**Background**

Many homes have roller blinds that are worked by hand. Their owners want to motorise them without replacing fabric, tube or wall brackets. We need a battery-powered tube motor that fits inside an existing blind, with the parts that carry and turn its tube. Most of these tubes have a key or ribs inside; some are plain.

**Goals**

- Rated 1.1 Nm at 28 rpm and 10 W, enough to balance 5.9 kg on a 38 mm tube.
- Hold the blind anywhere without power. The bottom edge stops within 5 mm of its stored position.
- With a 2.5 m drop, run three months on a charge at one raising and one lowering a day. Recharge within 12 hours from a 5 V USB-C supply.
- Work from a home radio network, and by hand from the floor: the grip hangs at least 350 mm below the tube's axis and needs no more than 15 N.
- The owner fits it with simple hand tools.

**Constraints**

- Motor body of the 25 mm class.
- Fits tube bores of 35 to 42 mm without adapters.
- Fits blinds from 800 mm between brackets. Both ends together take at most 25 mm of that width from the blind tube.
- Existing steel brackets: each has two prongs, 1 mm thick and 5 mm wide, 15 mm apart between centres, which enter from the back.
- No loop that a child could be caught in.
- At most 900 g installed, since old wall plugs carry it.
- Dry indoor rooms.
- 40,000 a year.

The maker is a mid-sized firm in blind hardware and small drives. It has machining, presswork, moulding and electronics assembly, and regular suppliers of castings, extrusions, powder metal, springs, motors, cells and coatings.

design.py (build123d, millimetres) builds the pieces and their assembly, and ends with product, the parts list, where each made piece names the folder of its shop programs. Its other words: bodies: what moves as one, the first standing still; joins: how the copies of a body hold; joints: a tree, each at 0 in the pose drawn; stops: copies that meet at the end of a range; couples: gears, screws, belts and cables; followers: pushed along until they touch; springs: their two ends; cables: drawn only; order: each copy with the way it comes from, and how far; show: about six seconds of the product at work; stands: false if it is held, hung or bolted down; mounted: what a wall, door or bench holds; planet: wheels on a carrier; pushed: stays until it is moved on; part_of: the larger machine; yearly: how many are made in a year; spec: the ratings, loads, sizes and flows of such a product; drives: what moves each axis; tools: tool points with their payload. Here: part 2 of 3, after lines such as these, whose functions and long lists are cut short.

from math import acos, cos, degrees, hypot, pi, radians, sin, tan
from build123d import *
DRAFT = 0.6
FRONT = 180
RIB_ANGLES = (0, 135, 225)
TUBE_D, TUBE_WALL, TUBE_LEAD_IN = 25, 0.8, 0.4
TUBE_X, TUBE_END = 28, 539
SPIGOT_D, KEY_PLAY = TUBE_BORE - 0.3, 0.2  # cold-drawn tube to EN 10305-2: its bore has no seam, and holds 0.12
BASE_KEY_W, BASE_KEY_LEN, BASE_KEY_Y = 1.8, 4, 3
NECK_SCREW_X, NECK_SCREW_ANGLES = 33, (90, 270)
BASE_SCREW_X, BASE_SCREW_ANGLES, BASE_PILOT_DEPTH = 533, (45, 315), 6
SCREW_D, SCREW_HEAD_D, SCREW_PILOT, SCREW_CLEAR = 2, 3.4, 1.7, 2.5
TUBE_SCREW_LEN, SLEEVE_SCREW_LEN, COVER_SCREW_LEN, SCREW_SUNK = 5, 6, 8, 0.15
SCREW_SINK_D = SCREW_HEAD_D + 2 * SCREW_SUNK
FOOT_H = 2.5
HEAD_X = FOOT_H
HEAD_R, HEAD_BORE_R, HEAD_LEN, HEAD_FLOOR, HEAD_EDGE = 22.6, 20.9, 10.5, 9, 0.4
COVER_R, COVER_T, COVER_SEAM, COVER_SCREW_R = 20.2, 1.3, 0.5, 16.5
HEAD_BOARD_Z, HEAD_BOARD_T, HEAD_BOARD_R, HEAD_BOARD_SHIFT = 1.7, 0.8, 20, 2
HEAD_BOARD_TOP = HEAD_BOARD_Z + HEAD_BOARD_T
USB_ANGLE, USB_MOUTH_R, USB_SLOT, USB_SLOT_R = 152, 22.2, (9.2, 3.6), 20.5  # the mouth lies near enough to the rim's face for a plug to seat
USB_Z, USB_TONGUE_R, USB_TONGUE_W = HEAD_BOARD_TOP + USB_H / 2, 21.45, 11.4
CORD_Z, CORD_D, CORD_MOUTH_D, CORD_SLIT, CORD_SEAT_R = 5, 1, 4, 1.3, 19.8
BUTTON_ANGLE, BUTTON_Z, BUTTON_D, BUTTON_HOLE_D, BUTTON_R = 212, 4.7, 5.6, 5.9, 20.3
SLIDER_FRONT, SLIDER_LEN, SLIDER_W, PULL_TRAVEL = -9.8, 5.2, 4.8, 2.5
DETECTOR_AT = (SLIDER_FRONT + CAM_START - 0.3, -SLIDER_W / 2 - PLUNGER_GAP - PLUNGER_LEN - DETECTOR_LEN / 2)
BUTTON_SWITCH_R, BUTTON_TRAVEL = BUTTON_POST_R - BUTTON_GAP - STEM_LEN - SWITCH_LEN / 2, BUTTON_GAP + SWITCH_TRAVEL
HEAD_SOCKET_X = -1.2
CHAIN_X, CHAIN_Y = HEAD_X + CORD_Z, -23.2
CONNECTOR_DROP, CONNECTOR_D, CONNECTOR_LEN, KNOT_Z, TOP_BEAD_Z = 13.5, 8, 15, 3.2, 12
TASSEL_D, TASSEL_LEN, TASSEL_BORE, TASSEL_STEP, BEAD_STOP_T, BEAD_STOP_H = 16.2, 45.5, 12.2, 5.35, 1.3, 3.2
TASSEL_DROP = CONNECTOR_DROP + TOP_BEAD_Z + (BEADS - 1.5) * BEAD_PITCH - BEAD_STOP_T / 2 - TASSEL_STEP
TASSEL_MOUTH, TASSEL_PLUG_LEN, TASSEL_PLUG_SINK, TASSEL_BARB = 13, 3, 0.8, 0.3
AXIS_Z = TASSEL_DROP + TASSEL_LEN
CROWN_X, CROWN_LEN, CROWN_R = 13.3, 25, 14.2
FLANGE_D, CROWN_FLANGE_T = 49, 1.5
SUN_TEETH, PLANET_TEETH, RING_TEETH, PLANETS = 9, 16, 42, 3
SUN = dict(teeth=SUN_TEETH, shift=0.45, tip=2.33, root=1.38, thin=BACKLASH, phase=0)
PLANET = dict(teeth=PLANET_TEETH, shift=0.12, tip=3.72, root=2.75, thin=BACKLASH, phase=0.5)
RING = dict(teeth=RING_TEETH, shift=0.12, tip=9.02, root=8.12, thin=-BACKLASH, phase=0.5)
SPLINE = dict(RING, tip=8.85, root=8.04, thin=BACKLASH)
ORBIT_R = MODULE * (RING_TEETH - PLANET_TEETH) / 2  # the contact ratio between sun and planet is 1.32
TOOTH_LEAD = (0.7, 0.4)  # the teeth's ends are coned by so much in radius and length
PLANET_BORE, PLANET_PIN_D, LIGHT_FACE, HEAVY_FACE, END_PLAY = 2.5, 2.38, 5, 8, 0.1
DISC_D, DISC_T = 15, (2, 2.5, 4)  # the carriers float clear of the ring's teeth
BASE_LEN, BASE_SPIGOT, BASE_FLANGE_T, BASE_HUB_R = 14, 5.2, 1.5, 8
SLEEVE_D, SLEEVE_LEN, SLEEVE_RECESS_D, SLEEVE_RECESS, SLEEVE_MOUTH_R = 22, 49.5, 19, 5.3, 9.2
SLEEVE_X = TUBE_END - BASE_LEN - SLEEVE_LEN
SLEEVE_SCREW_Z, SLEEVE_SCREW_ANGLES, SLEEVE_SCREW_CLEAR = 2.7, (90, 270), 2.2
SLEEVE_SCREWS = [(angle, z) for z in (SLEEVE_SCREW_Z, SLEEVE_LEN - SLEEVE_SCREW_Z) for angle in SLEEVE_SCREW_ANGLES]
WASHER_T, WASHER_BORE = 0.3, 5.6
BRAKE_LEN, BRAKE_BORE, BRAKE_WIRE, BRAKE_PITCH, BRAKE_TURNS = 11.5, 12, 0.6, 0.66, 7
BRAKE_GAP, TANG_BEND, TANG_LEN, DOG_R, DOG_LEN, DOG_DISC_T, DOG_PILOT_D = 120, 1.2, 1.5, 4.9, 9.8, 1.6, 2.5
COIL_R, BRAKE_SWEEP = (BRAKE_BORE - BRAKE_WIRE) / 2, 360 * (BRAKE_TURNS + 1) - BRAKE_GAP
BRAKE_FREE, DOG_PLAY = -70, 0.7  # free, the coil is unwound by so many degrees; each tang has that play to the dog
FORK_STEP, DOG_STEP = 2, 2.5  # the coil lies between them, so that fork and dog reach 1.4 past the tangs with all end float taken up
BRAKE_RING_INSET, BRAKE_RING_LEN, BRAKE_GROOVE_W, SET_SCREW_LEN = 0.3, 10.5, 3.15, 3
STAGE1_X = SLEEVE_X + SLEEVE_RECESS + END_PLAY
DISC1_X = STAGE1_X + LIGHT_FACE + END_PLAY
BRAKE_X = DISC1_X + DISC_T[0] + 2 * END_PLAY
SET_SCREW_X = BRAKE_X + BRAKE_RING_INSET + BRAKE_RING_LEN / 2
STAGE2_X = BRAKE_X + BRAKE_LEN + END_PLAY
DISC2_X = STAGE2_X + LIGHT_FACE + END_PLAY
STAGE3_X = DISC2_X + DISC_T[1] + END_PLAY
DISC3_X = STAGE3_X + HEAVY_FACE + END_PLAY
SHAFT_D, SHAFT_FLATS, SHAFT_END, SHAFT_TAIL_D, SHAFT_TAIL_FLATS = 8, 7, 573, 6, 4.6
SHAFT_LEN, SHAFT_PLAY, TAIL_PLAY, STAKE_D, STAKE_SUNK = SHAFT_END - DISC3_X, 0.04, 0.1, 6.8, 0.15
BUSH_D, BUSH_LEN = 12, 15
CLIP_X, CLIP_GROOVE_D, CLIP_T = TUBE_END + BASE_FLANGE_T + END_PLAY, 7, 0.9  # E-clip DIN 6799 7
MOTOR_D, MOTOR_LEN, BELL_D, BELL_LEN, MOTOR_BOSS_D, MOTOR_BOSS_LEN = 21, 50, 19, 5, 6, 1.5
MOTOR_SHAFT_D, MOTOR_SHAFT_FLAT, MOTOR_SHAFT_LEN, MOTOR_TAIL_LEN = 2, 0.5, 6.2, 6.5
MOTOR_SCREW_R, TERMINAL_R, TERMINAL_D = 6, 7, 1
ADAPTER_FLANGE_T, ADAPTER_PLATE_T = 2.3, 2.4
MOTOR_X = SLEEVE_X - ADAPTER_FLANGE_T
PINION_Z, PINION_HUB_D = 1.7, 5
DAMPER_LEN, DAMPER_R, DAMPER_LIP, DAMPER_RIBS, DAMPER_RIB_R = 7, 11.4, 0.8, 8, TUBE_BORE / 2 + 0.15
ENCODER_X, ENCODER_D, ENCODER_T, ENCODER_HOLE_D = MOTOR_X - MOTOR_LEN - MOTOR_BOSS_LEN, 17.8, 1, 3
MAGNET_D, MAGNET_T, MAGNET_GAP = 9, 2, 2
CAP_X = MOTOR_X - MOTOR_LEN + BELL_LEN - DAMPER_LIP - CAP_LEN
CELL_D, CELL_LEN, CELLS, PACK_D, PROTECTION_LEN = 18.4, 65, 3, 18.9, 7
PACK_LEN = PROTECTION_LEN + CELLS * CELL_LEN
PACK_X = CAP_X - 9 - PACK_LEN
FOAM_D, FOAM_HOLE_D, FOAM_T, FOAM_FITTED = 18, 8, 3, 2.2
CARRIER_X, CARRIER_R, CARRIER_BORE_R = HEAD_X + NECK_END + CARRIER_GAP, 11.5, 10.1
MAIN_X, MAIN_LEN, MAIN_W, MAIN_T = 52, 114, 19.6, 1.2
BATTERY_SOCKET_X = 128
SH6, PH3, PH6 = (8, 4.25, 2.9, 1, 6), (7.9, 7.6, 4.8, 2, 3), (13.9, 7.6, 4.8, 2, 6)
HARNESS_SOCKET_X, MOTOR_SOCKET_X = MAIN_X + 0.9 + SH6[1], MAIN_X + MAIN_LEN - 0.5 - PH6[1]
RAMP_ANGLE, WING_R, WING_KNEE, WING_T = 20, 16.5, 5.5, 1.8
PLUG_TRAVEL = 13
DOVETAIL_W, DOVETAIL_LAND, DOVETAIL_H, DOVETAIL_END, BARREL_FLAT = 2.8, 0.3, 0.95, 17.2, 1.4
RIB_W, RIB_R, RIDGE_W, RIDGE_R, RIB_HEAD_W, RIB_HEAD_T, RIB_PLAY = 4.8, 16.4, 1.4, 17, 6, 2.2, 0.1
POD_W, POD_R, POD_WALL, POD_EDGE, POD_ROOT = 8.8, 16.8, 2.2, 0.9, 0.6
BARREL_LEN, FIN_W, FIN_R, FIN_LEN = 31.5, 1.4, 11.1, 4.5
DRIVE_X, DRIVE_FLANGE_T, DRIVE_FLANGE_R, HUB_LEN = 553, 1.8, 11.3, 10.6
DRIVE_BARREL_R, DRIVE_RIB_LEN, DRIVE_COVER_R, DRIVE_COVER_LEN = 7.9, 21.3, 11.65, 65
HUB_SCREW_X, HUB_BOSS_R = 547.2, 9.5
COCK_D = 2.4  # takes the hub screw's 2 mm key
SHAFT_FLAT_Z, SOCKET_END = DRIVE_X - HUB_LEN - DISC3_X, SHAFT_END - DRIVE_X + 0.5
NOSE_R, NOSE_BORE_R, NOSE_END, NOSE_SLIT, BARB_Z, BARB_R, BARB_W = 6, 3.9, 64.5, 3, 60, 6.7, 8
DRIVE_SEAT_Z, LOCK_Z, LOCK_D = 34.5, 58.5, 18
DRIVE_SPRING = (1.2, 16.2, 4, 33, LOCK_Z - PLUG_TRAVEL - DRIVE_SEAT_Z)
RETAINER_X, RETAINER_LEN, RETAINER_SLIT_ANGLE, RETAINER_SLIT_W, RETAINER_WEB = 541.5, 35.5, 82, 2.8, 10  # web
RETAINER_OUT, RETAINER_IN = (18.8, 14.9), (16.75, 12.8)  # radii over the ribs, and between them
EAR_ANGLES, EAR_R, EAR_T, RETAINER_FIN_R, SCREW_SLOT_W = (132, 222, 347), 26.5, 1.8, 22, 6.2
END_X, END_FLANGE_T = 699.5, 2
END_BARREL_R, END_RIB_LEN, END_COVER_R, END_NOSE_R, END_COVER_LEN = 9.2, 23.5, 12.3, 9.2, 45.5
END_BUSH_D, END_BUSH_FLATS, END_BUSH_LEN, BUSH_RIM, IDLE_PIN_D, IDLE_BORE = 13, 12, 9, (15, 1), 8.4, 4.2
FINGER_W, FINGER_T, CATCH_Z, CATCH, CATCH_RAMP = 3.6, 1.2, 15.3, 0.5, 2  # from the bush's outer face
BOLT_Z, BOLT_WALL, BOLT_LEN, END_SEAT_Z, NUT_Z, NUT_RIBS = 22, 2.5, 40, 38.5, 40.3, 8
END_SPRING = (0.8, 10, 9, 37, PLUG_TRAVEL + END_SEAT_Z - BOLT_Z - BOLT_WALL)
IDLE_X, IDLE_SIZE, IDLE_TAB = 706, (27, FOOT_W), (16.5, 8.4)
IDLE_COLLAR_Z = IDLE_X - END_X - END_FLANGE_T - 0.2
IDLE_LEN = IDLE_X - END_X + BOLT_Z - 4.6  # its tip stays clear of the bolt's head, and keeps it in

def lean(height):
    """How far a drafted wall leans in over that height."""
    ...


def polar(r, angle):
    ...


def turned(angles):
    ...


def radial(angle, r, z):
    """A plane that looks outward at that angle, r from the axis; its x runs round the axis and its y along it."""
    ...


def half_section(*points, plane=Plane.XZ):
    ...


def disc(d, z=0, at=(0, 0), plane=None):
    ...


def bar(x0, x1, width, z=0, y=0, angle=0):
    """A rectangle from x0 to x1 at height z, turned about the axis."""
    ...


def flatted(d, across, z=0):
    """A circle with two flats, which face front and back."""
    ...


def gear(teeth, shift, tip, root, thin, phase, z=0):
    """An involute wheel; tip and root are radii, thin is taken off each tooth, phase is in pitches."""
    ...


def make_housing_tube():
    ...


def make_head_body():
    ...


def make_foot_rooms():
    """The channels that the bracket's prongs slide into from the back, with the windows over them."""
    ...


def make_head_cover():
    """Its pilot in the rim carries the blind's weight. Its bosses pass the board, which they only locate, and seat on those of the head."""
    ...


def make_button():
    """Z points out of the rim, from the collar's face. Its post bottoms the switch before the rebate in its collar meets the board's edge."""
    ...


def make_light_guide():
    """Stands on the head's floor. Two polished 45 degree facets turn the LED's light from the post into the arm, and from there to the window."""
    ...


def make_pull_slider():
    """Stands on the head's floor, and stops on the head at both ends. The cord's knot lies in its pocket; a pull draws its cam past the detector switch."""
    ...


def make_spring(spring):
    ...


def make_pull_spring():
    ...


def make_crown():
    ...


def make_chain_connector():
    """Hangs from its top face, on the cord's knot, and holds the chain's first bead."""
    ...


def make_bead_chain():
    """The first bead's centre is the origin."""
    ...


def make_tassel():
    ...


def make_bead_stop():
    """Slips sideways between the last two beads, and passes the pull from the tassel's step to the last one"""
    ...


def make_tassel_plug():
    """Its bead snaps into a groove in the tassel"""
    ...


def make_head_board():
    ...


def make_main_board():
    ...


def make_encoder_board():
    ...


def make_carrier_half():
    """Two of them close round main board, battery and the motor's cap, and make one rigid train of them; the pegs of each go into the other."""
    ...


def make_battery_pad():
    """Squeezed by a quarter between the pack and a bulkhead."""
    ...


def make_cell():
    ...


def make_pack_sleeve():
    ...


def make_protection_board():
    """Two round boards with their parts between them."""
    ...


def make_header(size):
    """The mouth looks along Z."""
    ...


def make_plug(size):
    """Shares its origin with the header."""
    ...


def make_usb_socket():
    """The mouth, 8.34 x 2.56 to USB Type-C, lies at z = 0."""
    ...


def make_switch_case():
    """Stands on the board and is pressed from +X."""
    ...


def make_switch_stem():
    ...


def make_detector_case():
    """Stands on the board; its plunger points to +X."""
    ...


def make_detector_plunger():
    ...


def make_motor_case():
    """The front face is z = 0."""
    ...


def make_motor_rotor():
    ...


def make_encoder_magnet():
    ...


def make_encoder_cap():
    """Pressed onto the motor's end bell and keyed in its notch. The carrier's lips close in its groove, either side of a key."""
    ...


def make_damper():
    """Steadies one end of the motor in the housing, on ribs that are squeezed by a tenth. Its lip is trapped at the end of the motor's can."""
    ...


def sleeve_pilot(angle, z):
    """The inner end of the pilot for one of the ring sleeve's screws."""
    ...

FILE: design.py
def make_motor_adapter():
    r, top = SLEEVE_RECESS_D / 2 - 0.05, ADAPTER_FLANGE_T + SLEEVE_RECESS - WASHER_T - 0.15
    with BuildPart() as adapter:
        revolve(half_section(
            (MOTOR_BOSS_D / 2 + 0.05, 0), (BELL_D / 2, 0), (BELL_D / 2, DAMPER_LIP), (SLEEVE_D / 2, DAMPER_LIP), (SLEEVE_D / 2, ADAPTER_FLANGE_T),
            (r, ADAPTER_FLANGE_T), (r, top - 0.3), (r - 0.3, top), (8.3, top), (8.2, ADAPTER_PLATE_T), (MOTOR_BOSS_D / 2 + 0.05, ADAPTER_PLATE_T)), Axis.Z)
        with PolarLocations(MOTOR_SCREW_R, 2):
            Hole(1.1)
        for angle in SLEEVE_SCREW_ANGLES:
            extrude(bar(4.8, 8.6, 4.4, ADAPTER_PLATE_T, angle=angle), top - ADAPTER_PLATE_T, taper=DRAFT)
            extrude(sleeve_pilot(angle, ADAPTER_FLANGE_T + SLEEVE_SCREW_Z), SLEEVE_D / 2, mode=Mode.SUBTRACT)
    return adapter.part


def make_teeth(wheel, z0, z1, both_ends=False, draft=0):
    """Teeth from z0 to z1, coned at z1 so that they find their way into mesh."""
    (cut, run), r, way = TOOTH_LEAD, wheel["tip"], 1 if z1 > z0 else -1
    with BuildPart() as teeth:
        extrude(gear(**wheel, z=z0), z1 - z0, taper=draft)
        for z, inward in [(z1, -way), (z0, way)][:1 + both_ends]:
            revolve(half_section((r - cut, z), (r + cut, z), (r + cut, z + inward * 2 * run)), Axis.Z, mode=Mode.SUBTRACT)
    return teeth.part


def make_pinion():
    hub = STAGE1_X - 0.3 - MOTOR_X - PINION_Z
    with BuildPart() as pinion:
        extrude(disc(PINION_HUB_D), hub)
        add(make_teeth(SUN, hub, hub + LIGHT_FACE + 0.2))
        with BuildSketch():
            Circle(MOTOR_SHAFT_D / 2 - 0.02)
            with Locations((MOTOR_SHAFT_D - MOTOR_SHAFT_FLAT, 0)):
                Rectangle(MOTOR_SHAFT_D, 3, mode=Mode.SUBTRACT)
        extrude(amount=MOTOR_SHAFT_LEN - PINION_Z + 0.2, mode=Mode.SUBTRACT)
    return pinion.part


def make_ring_sleeve():
    with BuildPart() as sleeve:
        extrude(disc(SLEEVE_D), SLEEVE_LEN)
        chamfer(sleeve.edges().filter_by(GeomType.CIRCLE), 0.3)
        extrude(gear(**RING), SLEEVE_LEN, mode=Mode.SUBTRACT)
        r = SLEEVE_RECESS_D / 2
        revolve(half_section((0, 0), (r + 0.3, 0), (r, 0.3), (r, SLEEVE_RECESS), (0, SLEEVE_RECESS)), Axis.Z, mode=Mode.SUBTRACT)
        revolve(half_section((0, SLEEVE_LEN), (SLEEVE_MOUTH_R, SLEEVE_LEN), (0, SLEEVE_LEN - SLEEVE_MOUTH_R)), Axis.Z, mode=Mode.SUBTRACT)
        with Locations(*(radial(angle, SLEEVE_D / 2, z) for angle, z in SLEEVE_SCREWS)):
            CounterSinkHole(SLEEVE_SCREW_CLEAR / 2, SCREW_SINK_D / 2, 4, 90)
        with Locations(radial(FRONT, SLEEVE_D / 2, SET_SCREW_X - SLEEVE_X)):
            Hole(1.5, 4)  # M3
    return sleeve.part


def make_thrust_washer():
    with BuildPart() as washer:
        extrude(disc(SLEEVE_RECESS_D - 0.2), WASHER_T)
        Hole(WASHER_BORE / 2)
    return washer.part


def make_planet(face):
    with BuildPart() as planet:
        add(make_teeth(PLANET, 0, face, both_ends=True))
        r = PLANET_BORE / 2
        revolve(half_section((0, 0), (r + 0.3, 0), (r, 0.3), (r, face - 0.3), (r + 0.3, face), (0, face)), Axis.Z, mode=Mode.SUBTRACT)
    return planet.part


def make_acetal_planet():
    return make_planet(LIGHT_FACE)


def make_steel_planet():
    return make_planet(HEAVY_FACE)


def make_carrier(stage, face):
    """A disc on z = 0, with the planets' pins under it."""
    r = PLANET_PIN_D / 2
    with BuildPart(mode=Mode.PRIVATE) as pin:
        revolve(half_section((0, 0), (r, 0), (r, 0.3 - face), (r - 0.3, -face), (0, -face)), Axis.Z)
    with BuildPart() as carrier:
        extrude(disc(DISC_D), DISC_T[stage])
        with PolarLocations(ORBIT_R, PLANETS):
            add(pin.part)
    return carrier.part


def tang_gap(offset, z):
    """The wedge between the brake spring's tangs, its sides that far inside the ends of the coil."""
    apex = offset / sin(radians(BRAKE_GAP / 2))
    x, y = polar(20, BRAKE_GAP / 2)
    return half_section((apex, 0), (apex + x, -y), (apex + x, y), plane=Plane.XY.offset(z))


def make_first_carrier():
    """Its fork pushes a tang from behind, which winds the brake spring tighter and frees it.
    The fork stands 30 degrees off each tang, so that coil and ring may wear by 0.12 before the brake loses its grip."""
    top, step, step_r = DISC_T[0], DISC_T[0] + FORK_STEP, COIL_R + 0.1
    with BuildPart() as carrier:
        revolve(half_section((2.7, top), (step_r, top), (step_r, step), (DOG_R, step), (DOG_R - lean(DOG_LEN), top + DOG_LEN),
                             (2.7 + lean(DOG_LEN), top + DOG_LEN)), Axis.Z)
        extrude(bar(TANG_BEND - BRAKE_WIRE / 2, BRAKE_BORE, 2 * BRAKE_BORE, top), DOG_LEN, taper=-DRAFT, mode=Mode.SUBTRACT)
        add(make_carrier(0, LIGHT_FACE))
        Hole(DOG_PILOT_D / 2 + 0.05)
    return carrier.part


def make_brake_dog():
    """With the second sun. The load pushes its dog against a tang, which spreads the brake spring and locks it."""
    with BuildPart() as dog:
        revolve(half_section((0, 0), (COIL_R, 0), (COIL_R, -DOG_STEP), (DOG_R, -DOG_STEP), (DOG_R - lean(DOG_LEN), -DOG_LEN), (0, -DOG_LEN)), Axis.Z)
        extrude(tang_gap(TANG_BEND + BRAKE_WIRE / 2 + DOG_PLAY, 0), DOG_LEN, dir=(0, 0, -1), mode=Mode.INTERSECT)
        extrude(bar(0, 3.3, 2.4), -DOG_LEN)  # web between dog and hub
        shoulder, r = -DOG_LEN - 0.1, DOG_PILOT_D / 2
        revolve(half_section((0, 0), (2.5, 0), (2.5 - lean(DOG_LEN), shoulder), (r, shoulder), (r, shoulder - 1.6), (r - 0.3, shoulder - 1.9),
                             (0, shoulder - 1.9)), Axis.Z)
        extrude(disc(2 * COIL_R), DOG_DISC_T)
        add(make_teeth(SUN, DOG_DISC_T, DOG_DISC_T + LIGHT_FACE + 2 * END_PLAY))
    return dog.part


def make_brake_blank(stock=0):
    r = BRAKE_BORE / 2
    with BuildPart() as ring:
        extrude(gear(**SPLINE), BRAKE_RING_LEN)
        revolve(half_section((0, 0), (r + 0.3, 0), (r - stock, 0.3 + stock), (r - stock, BRAKE_RING_LEN), (0, BRAKE_RING_LEN)), Axis.Z, mode=Mode.SUBTRACT)
    return ring.part


def make_brake_ring():
    """The spline takes the torque; a set screw in the groove through its teeth keeps it off the planets."""
    floor, tip = SLEEVE_D / 2 - SET_SCREW_LEN, SPLINE["tip"]
    near, far = ((BRAKE_RING_LEN + side * BRAKE_GROOVE_W) / 2 for side in (-1, 1))
    with BuildPart() as ring:
        add(make_brake_blank())
        revolve(half_section((floor, near), (tip + 1, near), (tip + 1, far), (floor, far)), Axis.Z, mode=Mode.SUBTRACT)
        revolve(half_section((tip - 0.6, 0), (tip + 1, 0), (tip + 1, 1.6)), Axis.Z, mode=Mode.SUBTRACT)
    return ring.part


def brake_wire_path():
    """Tang, coil and tang; the coil starts at z = 0."""
    with BuildLine() as path:
        coil = Helix(BRAKE_PITCH, BRAKE_PITCH * BRAKE_SWEEP / 360, COIL_R, mode=Mode.PRIVATE)
        arcs = BRAKE_SWEEP // 60
        for k in range(arcs):
            ThreePointArc(*(coil @ ((k + step) / arcs) for step in (0, 0.5, 1)))
        for end, way in ((0, -1), (1, 1)):
            point, onward = coil @ end, (coil % end) * way
            inward = Vector(-point.X, -point.Y, 0).normalized()
            knee = point + (onward + inward) * TANG_BEND
            TangentArc(point, knee, tangent=onward)
            Line(knee, knee + inward * TANG_LEN)
    return path.wire().rotate(Axis.Z, BRAKE_GAP / 2)


def make_brake_spring():
    with BuildPart() as spring:
        path = brake_wire_path()
        sweep(disc(BRAKE_WIRE, plane=Plane(path @ 0, z_dir=path % 0)), path)
    return spring.part


def make_second_carrier():
    with BuildPart() as carrier:
        add(make_carrier(1, LIGHT_FACE))
        add(make_teeth(SUN, DISC_T[1], DISC_T[1] + HEAVY_FACE + END_PLAY))
    return carrier.part


def stake_cone(z):
    """The countersink in the third carrier, from that depth on."""
    return half_section((0, z), (STAKE_D / 2 - z, z), (0, STAKE_D / 2))


def make_third_carrier():
    with BuildPart() as carrier:
        add(make_carrier(2, HEAVY_FACE))
        extrude(flatted(SHAFT_TAIL_D, SHAFT_TAIL_FLATS), DISC_T[2], mode=Mode.SUBTRACT)
        revolve(stake_cone(0), Axis.Z, mode=Mode.SUBTRACT)
    return carrier.part


def make_shaft_blank():
    """Its flatted nose tapers like the moulded socket of the drive plug, and so fills it from end to end."""
    r, tail, groove = (SHAFT_D - SHAFT_PLAY) / 2, (SHAFT_TAIL_D - TAIL_PLAY) / 2, CLIP_X - DISC3_X
    taper = lean(SHAFT_LEN - 0.8 - SHAFT_FLAT_Z)
    with BuildPart() as shaft:
        revolve(half_section(
            (0, 0), (tail - 0.3, 0), (tail, 0.3), (tail, DISC_T[2]), (r - 0.3, DISC_T[2]), (r, DISC_T[2] + 0.3), (r, groove),
            (CLIP_GROOVE_D / 2, groove), (CLIP_GROOVE_D / 2, groove + CLIP_T + 0.05), (r, groove + CLIP_T + 0.05),
            (r, SHAFT_FLAT_Z), (r - taper, SHAFT_LEN - 0.8), (r - taper - 0.8, SHAFT_LEN), (0, SHAFT_LEN)), Axis.Z)
        for angle in (0, FRONT):
            extrude(bar((SHAFT_TAIL_FLATS - TAIL_PLAY) / 2, SHAFT_D, SHAFT_D, angle=angle), DISC_T[2], mode=Mode.SUBTRACT)
            extrude(bar(SHAFT_FLATS / 2, SHAFT_D, SHAFT_D, SHAFT_FLAT_Z, angle=angle), SHAFT_LEN, taper=-DRAFT, mode=Mode.SUBTRACT)
        with Locations(radial(FRONT, r, HUB_SCREW_X - DISC3_X)):
            Hole(1.5)  # M3
    return shaft.part


def make_output_shaft():
    """The flats on its tail take the torque; the tail's end is spun over into the third carrier's countersink."""
    with BuildPart() as shaft:
        add(make_shaft_blank())
        extrude(disc(SHAFT_D), STAKE_SUNK, mode=Mode.SUBTRACT)
        revolve(stake_cone(STAKE_SUNK), Axis.Z)
    return shaft.part


def make_gearbox_moulding():
    """z = 0 is the end of the housing tube."""
    r, spigot_end, bush_end, cored = SPIGOT_D / 2, -BASE_LEN - BASE_SPIGOT, BASE_FLANGE_T - BUSH_LEN, BUSH_D / 2 - 0.2
    with BuildPart() as base:
        for angle in (0, 90, 135, FRONT, 225, 270):
            extrude(bar(6.5, TUBE_D, 1.7, angle=angle), -BASE_LEN, taper=DRAFT)
        for angle in BASE_SCREW_ANGLES:
            extrude(bar(6.5, TUBE_D, 4.3, angle=angle), -BASE_LEN, taper=DRAFT)
        revolve(half_section((0, 0), (r, 0), (r, -2.5), (r - lean(BASE_LEN - 2.5), 0.6 - BASE_LEN), (r - 0.6, -BASE_LEN), (0, -BASE_LEN)),
                Axis.Z, mode=Mode.INTERSECT)
        # Keys, which show in the notches of the housing tube
        with BuildPart(mode=Mode.PRIVATE) as keys:
            with BuildSketch(radial(FRONT, 6.5, 0)):
                with Locations((BASE_KEY_Y, 0), (-BASE_KEY_Y, 0)):
                    SlotOverall(2 * (BASE_KEY_LEN - KEY_PLAY), BASE_KEY_W - KEY_PLAY, rotation=90)
            extrude(amount=TUBE_D)
            extrude(disc(TUBE_D - 0.3), -BASE_LEN, mode=Mode.INTERSECT)
        add(keys.part)
        revolve(half_section((0, BASE_FLANGE_T), (TUBE_D / 2 - 0.5, BASE_FLANGE_T), (TUBE_D / 2 - 0.1, BASE_FLANGE_T - 0.4), (TUBE_D / 2 - 0.1, 0),
                             (BASE_HUB_R + 1.1, 0), (BASE_HUB_R + 0.9, -BASE_LEN), (0, -BASE_LEN)), Axis.Z)
        add(make_teeth(SPLINE, -BASE_LEN, spigot_end, draft=DRAFT))
        revolve(half_section((0, BASE_FLANGE_T), (BUSH_D / 2 + 0.3, BASE_FLANGE_T), (cored, BASE_FLANGE_T - 0.5), (cored - lean(BUSH_LEN), bush_end),
                             (4.6, bush_end), (4.7, spigot_end), (0, spigot_end)), Axis.Z, mode=Mode.SUBTRACT)
        for angle in SLEEVE_SCREW_ANGLES:
            extrude(sleeve_pilot(angle, -BASE_LEN - SLEEVE_SCREW_Z), SLEEVE_D / 2, mode=Mode.SUBTRACT)
    return base.part


def make_gearbox_base():
    with BuildPart() as base:
        add(make_gearbox_moulding())
        r, floor = BUSH_D / 2, BASE_FLANGE_T - BUSH_LEN
        revolve(half_section((0, BASE_FLANGE_T), (r, BASE_FLANGE_T), (r, floor), (0, floor - r / tan(radians(59)))), Axis.Z, mode=Mode.SUBTRACT)
        with Locations(*(radial(angle, SPIGOT_D / 2, BASE_SCREW_X - TUBE_END) for angle in BASE_SCREW_ANGLES)):
            CounterSinkHole(SCREW_PILOT / 2, 1.1, BASE_PILOT_DEPTH, 90)
    return base.part


def make_shaft_bush():
    r, bore = BUSH_D / 2 + 0.04, SHAFT_D / 2
    with BuildPart() as bush:
        revolve(half_section((bore + 0.3, 0), (r - 0.5, 0), (r - 0.2, 0.6), (r, 0.6), (r, BUSH_LEN), (bore, BUSH_LEN), (bore, 0.3)), Axis.Z)
    return bush.part


# ---------------------------------------------------------------- drive plug and end plug


def ramp_r(z):
    return WING_R - (z - WING_KNEE) * tan(radians(RAMP_ANGLE))


def down_the_ramp(r, z, slope=RAMP_ANGLE):
    """A plane across a ramp; it looks down the slope, and its y points toward the axis."""
    return Plane((r, 0, z), x_dir=(0, 1, 0), z_dir=(-sin(radians(slope)), 0, cos(radians(slope))))


def dovetail(plane, depth, play=0):
    half = [(DOVETAIL_W / 2 + play, 0), (DOVETAIL_W / 2 + play, DOVETAIL_LAND + play / 2), (WING_T / 2 + play, DOVETAIL_H + play / 2), (WING_T / 2 + play, depth)]
    return half_section(*half, *((-x, y) for x, y in reversed(half)), plane=plane)


def make_barrel(r):
    """With three wings. The ribs ride up their ramps, and a dovetail along each draws them down again.
    The flats under the cover let the ribs sink, so that they thread onto the dovetails as the cover goes on"""
    slope, start = tan(radians(RAMP_ANGLE)), WING_KNEE - 0.8
    top = down_the_ramp(ramp_r(start), start)
    with BuildPart(mode=Mode.PRIVATE) as wing:
        extrude(half_section((r - 2, -0.3), (WING_R, -0.3), (WING_R, WING_KNEE), (r - 2, WING_KNEE + (WING_R - r + 2) / slope)), WING_T / 2, both=True)
        extrude(dovetail(top, DOVETAIL_H + 0.2), (DOVETAIL_END - start) / cos(radians(RAMP_ANGLE)), dir=top.z_dir)
        extrude(bar(0, WING_R, POD_W, -0.3), BARREL_LEN + 0.3, mode=Mode.INTERSECT)
    with BuildPart(mode=Mode.PRIVATE) as flat:
        extrude(half_section((r, PLUG_TRAVEL), (r, BARREL_LEN), (r - BARREL_FLAT, BARREL_LEN), (r - BARREL_FLAT, PLUG_TRAVEL + BARREL_FLAT / slope)), r, both=True)
    with BuildPart() as barrel:
        revolve(half_section((0, -0.3), (r, -0.3), (r, 0), (r - lean(BARREL_LEN), BARREL_LEN - 0.4), (r - 0.8, BARREL_LEN), (0, BARREL_LEN)), Axis.Z)
        with Locations(*turned(RIB_ANGLES)):
            add(flat.part, mode=Mode.SUBTRACT)
            add(wing.part)
    return barrel.part


def make_rib_channel(length):
    """Takes the wing with its dovetail. It widens down the slope by the draft, and its roof keeps the ramp's angle."""
    plane = down_the_ramp(ramp_r(PLUG_TRAVEL) + 0.02, 0, RAMP_ANGLE + DRAFT)
    with BuildPart() as channel:
        extrude(dovetail(plane, 7, RIB_PLAY), length, dir=plane.z_dir, taper=-DRAFT)
    return channel.part


def make_rib(barrel_r, length):
    """Straddles a wing; z = 0 is its end toward the flange, and the cover takes it along by its head.
    Its ridge centres the blind tube, and its flank drives the key or the ribs inside that tube: the full torque needs such a profiled tube."""
    foot = barrel_r + 0.25
    with BuildPart() as rib:
        extrude(bar(foot, RIB_R, RIB_W), length)
        extrude(bar(foot, RIB_R, RIB_HEAD_W, length), -RIB_HEAD_T)
        extrude(half_section((RIB_R, length - 1.2), (RIB_R, length), (RIB_R - 0.7, length)), RIB_HEAD_W, both=True, mode=Mode.SUBTRACT)
        extrude(half_section((RIB_R, 0.1), (RIDGE_R, 0.1), (RIDGE_R, length - 3.6), (RIB_R, length - 1.2)), RIDGE_W / 2, both=True)
        add(make_rib_channel(length), mode=Mode.SUBTRACT)
    return rib.part


def make_drive_rib():
    return make_rib(DRIVE_BARREL_R, DRIVE_RIB_LEN)


def make_end_rib():
    return make_rib(END_BARREL_R, END_RIB_LEN)


def make_pod(rib_len, angle):
    """The housing of one rib on a plug's cover, still solid."""
    end = rib_len + POD_WALL
    with BuildPart() as pod:
        extrude(bar(5, POD_R + 1, POD_W, angle=angle), end, taper=DRAFT)
        revolve(half_section((0, 0), (POD_R, 0), (POD_R - lean(end), end), (0, end), plane=Plane.YZ), Axis.Z, mode=Mode.INTERSECT)
        fillet(pod.edges().filter_by(lambda edge: edge.center().Z > 1 and hypot(edge.center().X, edge.center().Y) > 8), POD_EDGE)
    return pod.part


def make_cover_blank(profile, rib_len):
    """A body of that profile, with three pods blended into it."""
    with BuildPart() as blank:
        revolve(half_section(*profile), Axis.Z)
        add([make_pod(rib_len, angle) for angle in RIB_ANGLES])
        fillet(blank.edges(Select.NEW).filter_by(lambda edge: edge.center().Z > 1), POD_ROOT)
    return blank.part


def make_rib_slots(rib_len, fin_w):
    """The ribs' slots, the wings' grooves beyond them, and the notch for the guide fin."""
    length = rib_len + RIB_PLAY
    with BuildPart() as groove:
        extrude(half_section((3, length), (ramp_r(length) + 0.15, length), (ramp_r(BARREL_LEN) + 0.15, BARREL_LEN), (3, BARREL_LEN)), WING_T, both=True)
        extrude(bar(0, POD_R, WING_T + 0.3 + 2 * lean(BARREL_LEN - length), length), BARREL_LEN - length, taper=DRAFT, mode=Mode.INTERSECT)
    with BuildPart() as slots:
        for angle in RIB_ANGLES:
            extrude(bar(3, POD_R + 2, RIB_W + 2 * RIB_PLAY + 2 * lean(length), angle=angle), length, taper=DRAFT)
        with Locations(*turned(RIB_ANGLES)):
            add(groove.part)
        extrude(guide_fin(fin_w + 0.3, FIN_LEN + 0.3), POD_R)
    return slots.part


def make_head_pocket(rib_len, angle, reach=POD_R):
    """Guides a rib's head. That of the back rib opens through one cheek, since a mould's slides stand square to each other"""
    floor, half = DRIVE_BARREL_R - BARREL_FLAT, RIB_HEAD_W / 2 + RIB_PLAY
    outer = [(floor + reach, -half), (floor + reach, half)] if angle else [(POD_R, -half), (POD_R + reach, reach - half), (floor + reach, reach + half)]
    plane = Plane((0, 0, rib_len + RIB_PLAY), x_dir=(*polar(1, angle), 0), z_dir=(0, 0, 1))
    with BuildPart() as pocket:
        extrude(half_section((floor, -half), *outer, (floor, half), plane=plane), RIB_HEAD_T + 2 * RIB_PLAY, dir=(0, 0, -1))
    return pocket.part


def guide_fin(width, length=FIN_LEN):
    with BuildSketch(radial(FRONT, 6, 0)) as sketch:
        SlotOverall(2 * length, width, rotation=90)
        with Locations((0, -0.3)):
            Rectangle(width + 1, length + 1, align=(Align.CENTER, Align.MAX), mode=Mode.SUBTRACT)
    return sketch.sketch


def make_barbs(r, z, tip_r, tip_z, width, angle):
    """The two barbs of a split pin, on the sides that can give way."""
    with BuildPart() as barbs:
        revolve(half_section((0, z), (r, z), (r, z + 0.6), (tip_r, tip_z), (0, tip_z)), Axis.Z)
        extrude(bar(-r - 1, r + 1, width, z, angle=angle), tip_z - z, mode=Mode.INTERSECT)
    return barbs.part


def nose_bore():
    return half_section((0, SOCKET_END + 2.5), (NOSE_BORE_R - lean(NOSE_END - SOCKET_END), SOCKET_END + 2.5), (NOSE_BORE_R, NOSE_END), (0, NOSE_END))


def nose_slit():
    return bar(-2 * NOSE_R, 2 * NOSE_R, NOSE_SLIT, NOSE_END)


def shaft_socket():
    return flatted(SHAFT_D + 0.08, SHAFT_FLATS + 0.1, -HUB_LEN)


def cocking_hole():
    """To refit the motor, the cover is pulled out and held by a pin through its notch into this hole, until the ribs are in the blind tube"""
    return disc(COCK_D, plane=radial(FRONT, DRIVE_BARREL_R - 3, PLUG_TRAVEL + FIN_LEN + 0.3 - COCK_D / 2))


def make_drive_base():
    back, mouth = -DRIVE_FLANGE_T, SHAFT_D / 2 + 0.6
    with BuildPart() as base:
        with BuildSketch(Plane.XY.offset(back)):
            for angle in RIB_ANGLES:
                add(bar(0, POD_R, POD_W, angle=angle))
            Circle(WING_R + 0.1, mode=Mode.INTERSECT)
            Circle(DRIVE_FLANGE_R)
        extrude(amount=DRIVE_FLANGE_T)
        revolve(half_section((DRIVE_BARREL_R + 1, 0), (POD_R, 0), (POD_R, -lean(POD_R - DRIVE_BARREL_R))), Axis.Z, mode=Mode.SUBTRACT)
        revolve(half_section((0, -HUB_LEN), (DRIVE_BARREL_R - 0.5, -HUB_LEN), (DRIVE_BARREL_R - lean(HUB_LEN), 0.4 - HUB_LEN), (DRIVE_BARREL_R, back), (0, back)), Axis.Z)
        add(make_barrel(DRIVE_BARREL_R))
        extrude(guide_fin(COCK_D), FIN_R - 6)
        extrude(cocking_hole(), 4, mode=Mode.SUBTRACT)
        # Split nose
        revolve(half_section((0, BARREL_LEN), (NOSE_R, BARREL_LEN), (NOSE_R, NOSE_END - 1.6), (NOSE_R - 0.5, NOSE_END), (0, NOSE_END)), Axis.Z)
        add(make_barbs(BARB_R, BARB_Z, NOSE_R - 0.5, NOSE_END, BARB_W, 90))
        revolve(nose_bore(), Axis.Z, mode=Mode.SUBTRACT)
        extrude(nose_slit(), BARREL_LEN - NOSE_END, taper=DRAFT, mode=Mode.SUBTRACT)
        # Socket for the output shaft, with its lead-in, and the seat of its cross screw
        extrude(bar(6, HUB_BOSS_R, 6, back, angle=FRONT), DRIVE_FLANGE_T - HUB_LEN + 0.4, taper=DRAFT)
        extrude(shaft_socket(), HUB_LEN + SOCKET_END, taper=DRAFT, mode=Mode.SUBTRACT)
        revolve(half_section((0, -HUB_LEN), (mouth, -HUB_LEN), (0, mouth / 2 - HUB_LEN)), Axis.Z, mode=Mode.SUBTRACT)
        extrude(disc(3.2, plane=radial(FRONT, 0, HUB_SCREW_X - DRIVE_X)), HUB_BOSS_R, mode=Mode.SUBTRACT)
    return base.part


def make_drive_cover():
    bore, step, stop = DRIVE_BARREL_R + 0.35, DRIVE_RIB_LEN + POD_WALL + 1, LOCK_Z - PLUG_TRAVEL
    nose_r = DRIVE_COVER_R - 0.05 - lean(DRIVE_COVER_LEN)
    with BuildPart() as cover:
        add(make_cover_blank([(0, 0), (DRIVE_COVER_R, 0), (DRIVE_COVER_R - lean(step), step), (DRIVE_COVER_R - lean(step) - 0.05, step + 0.1),
                              (nose_r, DRIVE_COVER_LEN - 0.6), (nose_r - 0.6, DRIVE_COVER_LEN), (0, DRIVE_COVER_LEN)], DRIVE_RIB_LEN))
        revolve(half_section(
            (0, 0), (bore + 0.4, 0), (bore, 0.4), (bore - lean(BARREL_LEN) - 0.05, BARREL_LEN + 0.3), (BARB_R + 0.3, BARREL_LEN + 0.3),
            (BARB_R + 0.2, DRIVE_SEAT_Z), (8.3, DRIVE_SEAT_Z), (8.5, stop), (LOCK_D / 2 + 0.15, stop),
            (LOCK_D / 2 + 0.45, DRIVE_COVER_LEN), (0, DRIVE_COVER_LEN)), Axis.Z, mode=Mode.SUBTRACT)
        add(make_rib_slots(DRIVE_RIB_LEN, COCK_D), mode=Mode.SUBTRACT)
        add([make_head_pocket(DRIVE_RIB_LEN, angle) for angle in RIB_ANGLES], mode=Mode.SUBTRACT)
    return cover.part


def make_drive_spring():
    return make_spring(DRIVE_SPRING)


def make_locking_ring():
    r, lip, top = LOCK_D / 2, BARB_Z - LOCK_Z, NOSE_END - LOCK_Z
    with BuildPart() as ring:
        revolve(half_section((NOSE_R + 0.5, 0), (r, 0), (r - lean(top), top), (BARB_R + 0.3, top), (BARB_R + 0.2, lip), (NOSE_R + 0.1, lip),
                             (NOSE_R + 0.1, 0.5)), Axis.Z)
    return ring.part


def shroud(radii):
    """The retainer's outline: one arc over the two front ribs, one over the back rib, and tangents down to its waist."""
    lobe, waist = radii
    front, back, reach = 118, 17, degrees(acos(waist / lobe))
    with BuildSketch() as sketch:
        with BuildLine():
            ThreePointArc(*(polar(lobe, a) for a in (front, FRONT, -front)))
            ThreePointArc(*(polar(lobe, a) for a in (-back, 0, back)))
            for side in (1, -1):
                start, end = side * (back + reach), side * (front - reach)
                Line(polar(lobe, side * back), polar(waist, start))
                ThreePointArc(*(polar(waist, a) for a in (start, (start + end) / 2, end)))
                Line(polar(waist, end), polar(lobe, side * front))
        make_face()
    return sketch.sketch


def retainer_screw_slot():
    with BuildSketch(radial(FRONT, 10, 0)) as sketch:
        SlotOverall(2 * (HUB_SCREW_X - RETAINER_X) + SCREW_SLOT_W, SCREW_SLOT_W, rotation=90)
    return sketch.sketch


def make_retainer_slit():
    with BuildPart() as slit:
        extrude(bar(11, 17, RETAINER_SLIT_W, angle=RETAINER_SLIT_ANGLE), RETAINER_LEN - RETAINER_WEB, taper=DRAFT)
    return slit.part


def make_retainer():
    """Holds the ribs down until the blind tube's end meets its fins and strips it back along the housing.
    It is then pried open by its ears, which breaks the web at the end of its slit, and thrown away."""
    stop = DRIVE_X - DRIVE_FLANGE_T - RETAINER_X
    with BuildPart() as retainer:
        extrude(shroud(RETAINER_OUT), RETAINER_LEN, taper=1)
        with BuildPart(mode=Mode.PRIVATE) as fin:
            extrude(bar(15, RETAINER_FIN_R, 1.8), RETAINER_LEN - 2, taper=DRAFT)
            extrude(half_section((RETAINER_FIN_R, 15), (25, 15), (25, RETAINER_LEN), (17.2, RETAINER_LEN)), 2, both=True, mode=Mode.SUBTRACT)
            with BuildSketch():
                with BuildLine():
                    Polyline((EAR_R - 1.6, -1.8), (15, -6), (15, 6), (EAR_R - 1.6, 1.8))
                    ThreePointArc((EAR_R - 1.6, 1.8), (EAR_R, 0), (EAR_R - 1.6, -1.8))
                make_face()
            extrude(amount=EAR_T)
        with Locations(*turned(EAR_ANGLES)):
            add(fin.part)
        extrude(Pos(0, 0, RETAINER_LEN) * shroud([r + lean(RETAINER_LEN) for r in RETAINER_IN]), -RETAINER_LEN, taper=DRAFT, mode=Mode.SUBTRACT)
        extrude(shroud(RETAINER_OUT), EAR_T - 0.3, taper=3)
        extrude(bar(14, 16, RETAINER_SLIT_W + 2.6, angle=RETAINER_SLIT_ANGLE), EAR_T)  # a lip on each side of the slit
        extrude(disc(2 * RETAINER_IN[1] - 0.1), EAR_T, mode=Mode.SUBTRACT)
        for angle in RIB_ANGLES:  # stops against the plug's flange
            extrude(bar(RETAINER_IN[1], 17.4, 1.6, angle=angle), stop, taper=DRAFT)
        extrude(retainer_screw_slot(), 15, mode=Mode.SUBTRACT)
        add(make_retainer_slit(), mode=Mode.SUBTRACT)
    return retainer.part


def make_end_fin(play=0):
    """Keeps the end plug's cover from turning."""
    with BuildPart() as fin:
        extrude(bar(6, FIN_R + play, FIN_W + 2 * play, -0.3, angle=FRONT), PLUG_TRAVEL + 1.3 + play, taper=DRAFT)
    return fin.part


def bush_window(angle):
    """Takes one of the end bush's barbs"""
    with BuildSketch(radial(angle, END_BUSH_FLATS / 2 - 0.5, CATCH_Z - END_FLANGE_T - 0.1)) as sketch:
        Rectangle(FINGER_W + 0.4, CATCH_RAMP + 0.6, align=(Align.CENTER, Align.MIN))
    return sketch.sketch

def make_end_base():
    back, floor, (rim_d, rim_t) = -END_FLANGE_T, BOLT_Z + BOLT_WALL, BUSH_RIM
    r, depth, edge = END_BUSH_D / 2, CATCH_Z + CATCH_RAMP + 0.8, -lean(FLANGE_D / 2 - END_BARREL_R)
    with BuildPart(mode=Mode.PRIVATE) as seat:
        revolve(half_section((0, back), (rim_d / 2 + 0.1, back), (rim_d / 2 + 0.1, back + rim_t), (r + 0.3, back + rim_t), (r, back + rim_t + 0.4),
                             (r - lean(depth), back + depth), (0, back + depth)), Axis.Z)
        extrude(bar(-rim_d, rim_d, END_BUSH_FLATS + 0.04 + 2 * lean(depth), back), depth, taper=DRAFT, mode=Mode.INTERSECT)
    with BuildPart() as base:
        revolve(half_section((0, back), (FLANGE_D / 2, back), (FLANGE_D / 2, edge - 0.4), (FLANGE_D / 2 - 0.4, edge), (END_BARREL_R + 1, 0), (0, 0)), Axis.Z)
        add(make_barrel(END_BARREL_R))
        add(make_end_fin())
        # Seat of the bush, room for the bolt's head, and the spring's pocket
        add(seat.part, mode=Mode.SUBTRACT)
        for angle in (90, 270):
            extrude(bush_window(angle), END_BARREL_R, mode=Mode.SUBTRACT)
        revolve(half_section((0, back + depth), (5.8, back + depth), (5.7, BOLT_Z), (2.15, BOLT_Z), (2.15, floor), (5.4, floor), (5.6, BARREL_LEN), (0, BARREL_LEN)),
                Axis.Z, mode=Mode.SUBTRACT)
    return base.part


def make_end_cover():
    bore, shoulder, nose = END_BARREL_R + 0.3, 30.5, 34
    with BuildPart() as cover:
        add(make_cover_blank([(0, 0), (END_COVER_R, 0), (END_COVER_R - lean(shoulder), shoulder), (END_COVER_R - 1, shoulder + 1), (END_NOSE_R, nose),
                              (END_NOSE_R - lean(END_COVER_LEN - nose), END_COVER_LEN - 0.3), (END_NOSE_R - 0.5, END_COVER_LEN), (0, END_COVER_LEN)], END_RIB_LEN))
        revolve(half_section(
            (0, 0), (bore + 0.4, 0), (bore, 0.4), (bore - lean(BARREL_LEN), BARREL_LEN - 0.5), (bore - 1, BARREL_LEN + 0.3), (6.2, BARREL_LEN + 0.3),
            (5.6, END_SEAT_Z), (2.2, END_SEAT_Z), (2.2, NUT_Z + 2.8), (5.2, NUT_Z + 2.8), (5.3, NUT_Z), (7.4, NUT_Z), (7.6, END_COVER_LEN), (0, END_COVER_LEN)),
            Axis.Z, mode=Mode.SUBTRACT)
        for k in range(NUT_RIBS):  # a star of ribs ties the nut's boss to the nose
            extrude(bar(4.8, 7.9, 0.9, NUT_Z, angle=k * 360 / NUT_RIBS), 2.3)
        with BuildSketch(Plane.XY.offset(NUT_Z)):
            RegularPolygon(3.46, 6, major_radius=False)  # M4 nut, 7 across flats
        extrude(amount=3, mode=Mode.SUBTRACT)
        add(make_rib_slots(END_RIB_LEN, FIN_W), mode=Mode.SUBTRACT)
        add([make_head_pocket(END_RIB_LEN, angle) for angle in RIB_ANGLES], mode=Mode.SUBTRACT)
        add(make_end_fin(0.15), mode=Mode.SUBTRACT)
    return cover.part


def make_end_spring():
    return make_spring(END_SPRING)


def make_end_bush():
    """Bearing of the end plug. Beyond it, two fingers click out into the base's windows, and two in behind the head of the idle pin"""
    (rim_d, rim_t), r, flat, neck = BUSH_RIM, END_BUSH_D / 2 - 0.05, END_BUSH_FLATS / 2, IDLE_PIN_D / 2 - CATCH
    bore, root, tip = IDLE_PIN_D / 2 + 0.1, END_BUSH_LEN, CATCH_Z + CATCH_RAMP
    with BuildPart(mode=Mode.PRIVATE) as lips:
        revolve(half_section((bore, root), (bore + FINGER_T + 0.1, root), (bore + FINGER_T - 0.1, CATCH_Z), (neck + 0.05, CATCH_Z), (neck + 0.05, CATCH_Z - 0.4),
                             (bore - 0.1, CATCH_Z - CATCH_RAMP)), Axis.Z)
        extrude(bar(-rim_d, rim_d, FINGER_W, root), CATCH_Z - root, taper=DRAFT, mode=Mode.INTERSECT)
    with BuildPart(mode=Mode.PRIVATE) as barb:
        back = flat - lean(CATCH_Z - root)
        extrude(half_section((back - FINGER_T, root), (back, root), (flat, CATCH_Z), (flat + CATCH, CATCH_Z), (flat + CATCH, CATCH_Z + 0.4), (flat - 0.2, tip),
                             (flat - FINGER_T + 0.1, tip)), FINGER_W / 2, both=True)
        extrude(bar(0, rim_d, FINGER_W, root), tip - root, taper=DRAFT, mode=Mode.INTERSECT)
    with BuildPart() as bush:
        revolve(half_section((bore + 0.6, 0), (rim_d / 2, 0), (rim_d / 2, rim_t), (r, rim_t), (r - lean(root), root - 0.3), (r - 0.4, root),
                             (bore, root), (bore + lean(root), 0.6)), Axis.Z)
        extrude(bar(-rim_d, rim_d, 2 * (flat - lean(CATCH_Z))), root, taper=-DRAFT, mode=Mode.INTERSECT)
        add(lips.part)
        with Locations(*turned((90, 270))):
            add(barb.part)
    return bush.part


def make_idle_connector():
    """The same bracket foot as on the head, with the bearing pin: a whole journal, and beyond it a neck for the bush's lips.
    The key reaches the end plug's bolt through its bore."""
    r, back, neck = IDLE_PIN_D / 2, FOOT_H + COVER_T, IDLE_PIN_D / 2 - CATCH - 0.1
    journal, head = IDLE_COLLAR_Z + END_BUSH_LEN + 0.4, IDLE_COLLAR_Z + CATCH_Z + 0.5
    with BuildPart() as connector:
        with BuildSketch():
            RectangleRounded(*IDLE_SIZE, 1.5)
        extrude(amount=back, taper=DRAFT)
        extrude(bar(0, *IDLE_TAB, angle=FRONT), FOOT_H)
        add(make_foot_rooms(), mode=Mode.SUBTRACT)
        extrude(flatted(12, 9.2, back).rotate(Axis.Z, 90), IDLE_COLLAR_Z - back)
        revolve(half_section((0, IDLE_COLLAR_Z), (r, IDLE_COLLAR_Z), (r, journal), (neck, journal + 1.5), (neck, head), (r, head), (r, head + 0.8),
                             (r - 0.9, IDLE_LEN), (0, IDLE_LEN)), Axis.Z)
        revolve(half_section((0, 0), (IDLE_BORE / 2 + lean(IDLE_LEN), 0), (IDLE_BORE / 2, IDLE_LEN), (0, IDLE_LEN)), Axis.Z, mode=Mode.SUBTRACT)
    return connector.part


# ---------------------------------------------------------------- fasteners


def make_countersunk_screw(length):
    """Thread-forming, with a small head; the origin is the middle of the head's top."""
    r, head = SCREW_D / 2, SCREW_HEAD_D / 2
    with BuildPart() as screw:
        revolve(half_section((0, 0), (head, 0), (r, r - head), (r, 0.4 - length), (r - 0.3, -length), (0, -length)), Axis.Z)
        for angle in (0, 90):
            extrude(bar(-0.9, 0.9, 0.45, angle=angle), -0.6, mode=Mode.SUBTRACT)
    return screw.part


def make_motor_screw():
    with BuildPart() as screw:
        revolve(half_section((0, 1.6), (1.2, 1.6), (2, 0.7), (2, 0), (1, 0), (1, -5), (0, -5)), Axis.Z)
        for angle in (0, 90):
            extrude(bar(-1, 1, 0.5, 1.6, angle=angle), -0.9, mode=Mode.SUBTRACT)
    return screw.part


def hexagon(across, z):
    with BuildSketch(Plane.XY.offset(z)) as sketch:
        RegularPolygon(across / 2, 6, major_radius=False)
    return sketch.sketch


def make_hub_screw():
    with BuildPart() as screw:
        revolve(half_section((0, 1.65), (1.3, 1.65), (2.6, 0.66), (2.85, 0.25), (2.85, 0), (1.5, 0), (1.5, -12), (0, -12)), Axis.Z)
        extrude(hexagon(2, 1.65), -1, mode=Mode.SUBTRACT)
    return screw.part


def make_brake_screw():
    with BuildPart() as screw:
        revolve(half_section((0, 0), (1.5, 0), (1.5, 0.36 - SET_SCREW_LEN), (1.15, -SET_SCREW_LEN), (0, -SET_SCREW_LEN)), Axis.Z)
        extrude(hexagon(1.5, 0), -1.2, mode=Mode.SUBTRACT)
    return screw.part


def make_end_bolt():
    with BuildPart() as bolt:
        revolve(half_section((0, 4), (3.15, 4), (3.5, 3.6), (3.5, 0), (2, 0), (2, 0.5 - BOLT_LEN), (1.55, -BOLT_LEN), (0, -BOLT_LEN)), Axis.Z)
        extrude(hexagon(3, 4), -2.2, mode=Mode.SUBTRACT)
    return bolt.part


def make_end_nut():
    with BuildPart() as nut:
        extrude(hexagon(7, 0), 3.2)
        revolve(half_section((0, 3.2), (3.3, 3.2), (3.3, 4.5), (2.8, 5), (0, 5)), Axis.Z)
        Hole(2)
    return nut.part


def make_shaft_clip():
    with BuildPart() as clip:
        extrude(disc(14), CLIP_T)
        Hole(CLIP_GROOVE_D / 2)
        extrude(bar(0, 8, 5.9), CLIP_T, mode=Mode.SUBTRACT)
    return clip.part


# ---------------------------------------------------------------- assembly


def along(x):
    """A round piece on the axis at x, its Z toward the end plug."""
    return Location(Plane((x, 0, AXIS_Z), x_dir=(0, 1, 0), z_dir=(1, 0, 0)))


def against(x):
    """The same, its Z toward the head."""
    return along(x) * Rot(180, 0, 0)


def spot(x, r=0, angle=0):
    y, z = polar(r, angle)
    return [x, y, AXIS_Z + z]


def outward(angle):
    return [0, *polar(1, angle)]


def hanging(drop):
    return Pos(CHAIN_X, CHAIN_Y, AXIS_Z - drop)


ORBIT_ANGLES = [k * 360 / PLANETS for k in range(PLANETS)]
MAIN_TOP = AXIS_Z + MAIN_T / 2

if __name__ == "__main__":
    head, motor, drive, end = along(HEAD_X), along(MOTOR_X), along(DRIVE_X), against(END_X)
    on_head_board = head * Pos(0, 0, HEAD_BOARD_TOP)
    button_switch = on_head_board * Rot(0, 0, BUTTON_ANGLE) * Pos(BUTTON_SWITCH_R, 0, 0)
    detector = on_head_board * Pos(*DETECTOR_AT, 0) * Rot(0, 0, 90)
    head_socket = on_head_board * Pos(HEAD_SOCKET_X, 0, 0) * Rot(0, 0, 90) * Pos(0, -SH6[2] / 2, 0)
    harness_socket = Location(Plane((HARNESS_SOCKET_X, 0, MAIN_TOP), x_dir=(0, -1, 0), z_dir=(-1, 0, 0)))
    battery_socket, motor_socket = (along(x) * Pos(0, MAIN_T / 2, 0) for x in (BATTERY_SOCKET_X, MOTOR_SOCKET_X))
    drive_cover, end_cover = drive * Pos(0, 0, PLUG_TRAVEL), end * Pos(0, 0, PLUG_TRAVEL)
    tube_screw, sleeve_screw, cover_screw = (make_countersunk_screw(length) for length in (TUBE_SCREW_LEN, SLEEVE_SCREW_LEN, COVER_SCREW_LEN))
    harness_header, harness_plug = make_header(SH6), make_plug(SH6)
    carrier_half, pad, cell, damper = make_carrier_half(), make_battery_pad(), make_cell(), make_damper()
    acetal_planet, steel_planet, motor_screw = make_acetal_planet(), make_steel_planet(), make_motor_screw()
    drive_rib, end_rib = make_drive_rib(), make_end_rib()
    orbit = [Rot(0, 0, angle) * Pos(ORBIT_R, 0, 0) for angle in ORBIT_ANGLES]
    tube_screws = [(NECK_SCREW_X, a) for a in NECK_SCREW_ANGLES] + [(BASE_SCREW_X, a) for a in BASE_SCREW_ANGLES]

    assembly = Compound(children=[
        along(TUBE_X) * make_housing_tube(),  # Housing tube-1
        *[along(x) * Location(radial(a, TUBE_D / 2 - SCREW_SUNK, 0)) * tube_screw for x, a in tube_screws],  # Housing screw
        head * make_head_body(),  # Head body-1
        along(0) * make_head_cover(),  # Head cover-1
        *[against(FOOT_H) * Pos(0, y, 0) * cover_screw for y in (COVER_SCREW_R, -COVER_SCREW_R)],  # Cover screw
        head * Pos(0, 0, HEAD_BOARD_Z) * make_head_board(),  # Head board-1
        head * Location(radial(USB_ANGLE, USB_MOUTH_R, USB_Z)) * make_usb_socket(),  # USB socket-1
        button_switch * make_switch_case(),  # Switch case-1
        button_switch * make_switch_stem(),  # Switch stem-1
        detector * make_detector_case(),  # Detector case-1
        detector * make_detector_plunger(),  # Detector plunger-1
        head * Location(radial(BUTTON_ANGLE, BUTTON_R, BUTTON_Z)) * make_button(),  # Button-1
        head * Pos(0, 0, HEAD_FLOOR) * make_light_guide(),  # Light guide-1
        head * Pos(SLIDER_FRONT, 0, HEAD_FLOOR - 0.1) * make_pull_slider(),  # Pull slider-1
        head * Location(radial(FRONT, -SLIDER_FRONT, CORD_Z)) * make_pull_spring(),  # Pull spring-1
        hanging(CONNECTOR_DROP) * make_chain_connector(),  # Chain connector-1
        hanging(CONNECTOR_DROP + TOP_BEAD_Z) * make_bead_chain(),  # Bead chain-1
        hanging(TASSEL_DROP) * make_tassel(),  # Tassel-1
        hanging(TASSEL_DROP + TASSEL_STEP) * make_bead_stop(),  # Bead stop-1
        hanging(TASSEL_DROP + TASSEL_LEN - TASSEL_PLUG_SINK) * make_tassel_plug(),  # Tassel plug-1
        along(CROWN_X) * make_crown(),  # Crown-1
        *[along(CARRIER_X) * turn * carrier_half for turn in turned((180, 0))],  # Carrier half
        Pos(MAIN_X, 0, MAIN_TOP - MAIN_T) * make_main_board(),  # Main board-1
        *[place * harness_header for place in (head_socket, harness_socket)],  # Harness header
        *[place * harness_plug for place in (head_socket, harness_socket)],  # Harness plug
        battery_socket * make_header(PH3),  # Battery header-1
        battery_socket * make_plug(PH3),  # Battery plug-1
        motor_socket * make_header(PH6),  # Motor header-1
        motor_socket * make_plug(PH6),  # Motor plug-1
        *[along(x) * pad for x in (PACK_X - FOAM_FITTED, PACK_X + PACK_LEN + FOAM_FITTED - FOAM_T)],  # Battery pad
        along(PACK_X) * make_pack_sleeve(),  # Pack sleeve-1
        along(PACK_X) * make_protection_board(),  # Protection board-1
        *[against(PACK_X + PROTECTION_LEN + (k + 1) * CELL_LEN) * cell for k in range(CELLS)],  # Cell
        along(CAP_X) * make_encoder_cap(),  # Encoder cap-1
        against(ENCODER_X) * make_encoder_board(),  # Encoder board-1
        against(ENCODER_X - ENCODER_T - MAGNET_GAP) * make_encoder_magnet(),  # Encoder magnet-1
        motor * make_motor_case(),  # Motor case-1
        motor * make_motor_rotor(),  # Motor rotor-1
        *[place * damper for place in (along(MOTOR_X - MOTOR_LEN + BELL_LEN), against(MOTOR_X))],  # Damper
        motor * make_motor_adapter(),  # Motor adapter-1
        *[motor * Pos(x, 0, ADAPTER_PLATE_T) * motor_screw for x in (MOTOR_SCREW_R, -MOTOR_SCREW_R)],  # Motor screw
        motor * Pos(0, 0, PINION_Z) * make_pinion(),  # Pinion-1
        along(SLEEVE_X) * make_ring_sleeve(),  # Ring sleeve-1
        *[along(SLEEVE_X) * Location(radial(a, SLEEVE_D / 2 - SCREW_SUNK, z)) * sleeve_screw for a, z in SLEEVE_SCREWS],  # Sleeve screw
        along(SLEEVE_X + SLEEVE_RECESS - WASHER_T) * make_thrust_washer(),  # Thrust washer-1
        *[along(x) * place * acetal_planet for x in (STAGE1_X, STAGE2_X) for place in orbit],  # Acetal planet
        *[along(STAGE3_X) * place * steel_planet for place in orbit],  # Steel planet
        along(DISC1_X) * make_first_carrier(),  # First carrier-1
        along(BRAKE_X + BRAKE_RING_INSET) * make_brake_ring(),  # Brake ring-1
        along(SET_SCREW_X) * Location(radial(FRONT, SLEEVE_D / 2, 0)) * make_brake_screw(),  # Brake screw-1
        along(DISC1_X + DISC_T[0] + FORK_STEP + BRAKE_WIRE / 2 + END_PLAY) * make_brake_spring(),  # Brake spring-1
        along(BRAKE_X + BRAKE_LEN - END_PLAY - DOG_DISC_T) * make_brake_dog(),  # Brake dog-1
        along(DISC2_X) * make_second_carrier(),  # Second carrier-1
        along(DISC3_X) * make_third_carrier(),  # Third carrier-1
        along(DISC3_X) * make_output_shaft(),  # Output shaft-1
        along(TUBE_END) * make_gearbox_base(),  # Gearbox base-1
        along(TUBE_END + BASE_FLANGE_T - BUSH_LEN) * make_shaft_bush(),  # Shaft bush-1
        along(CLIP_X) * make_shaft_clip(),  # Shaft clip-1
        drive * make_drive_base(),  # Drive base-1
        along(HUB_SCREW_X) * Location(radial(FRONT, HUB_BOSS_R, 0)) * make_hub_screw(),  # Hub screw-1
        drive_cover * make_drive_cover(),  # Drive cover-1
        *[drive_cover * turn * drive_rib for turn in turned(RIB_ANGLES)],  # Drive rib
        drive_cover * Pos(0, 0, DRIVE_SEAT_Z) * make_drive_spring(),  # Drive spring-1
        drive * Pos(0, 0, LOCK_Z) * make_locking_ring(),  # Locking ring-1
        along(RETAINER_X) * make_retainer(),  # Retainer-1
        end * make_end_base(),  # End base-1
        end_cover * make_end_cover(),  # End cover-1
        *[end_cover * turn * end_rib for turn in turned(RIB_ANGLES)],  # End rib
        end * Pos(0, 0, BOLT_Z + BOLT_WALL) * make_end_spring(),  # End spring-1
        along(END_X - BOLT_Z) * make_end_bolt(),  # End bolt-1
        end_cover * Pos(0, 0, NUT_Z) * make_end_nut(),  # End nut-1
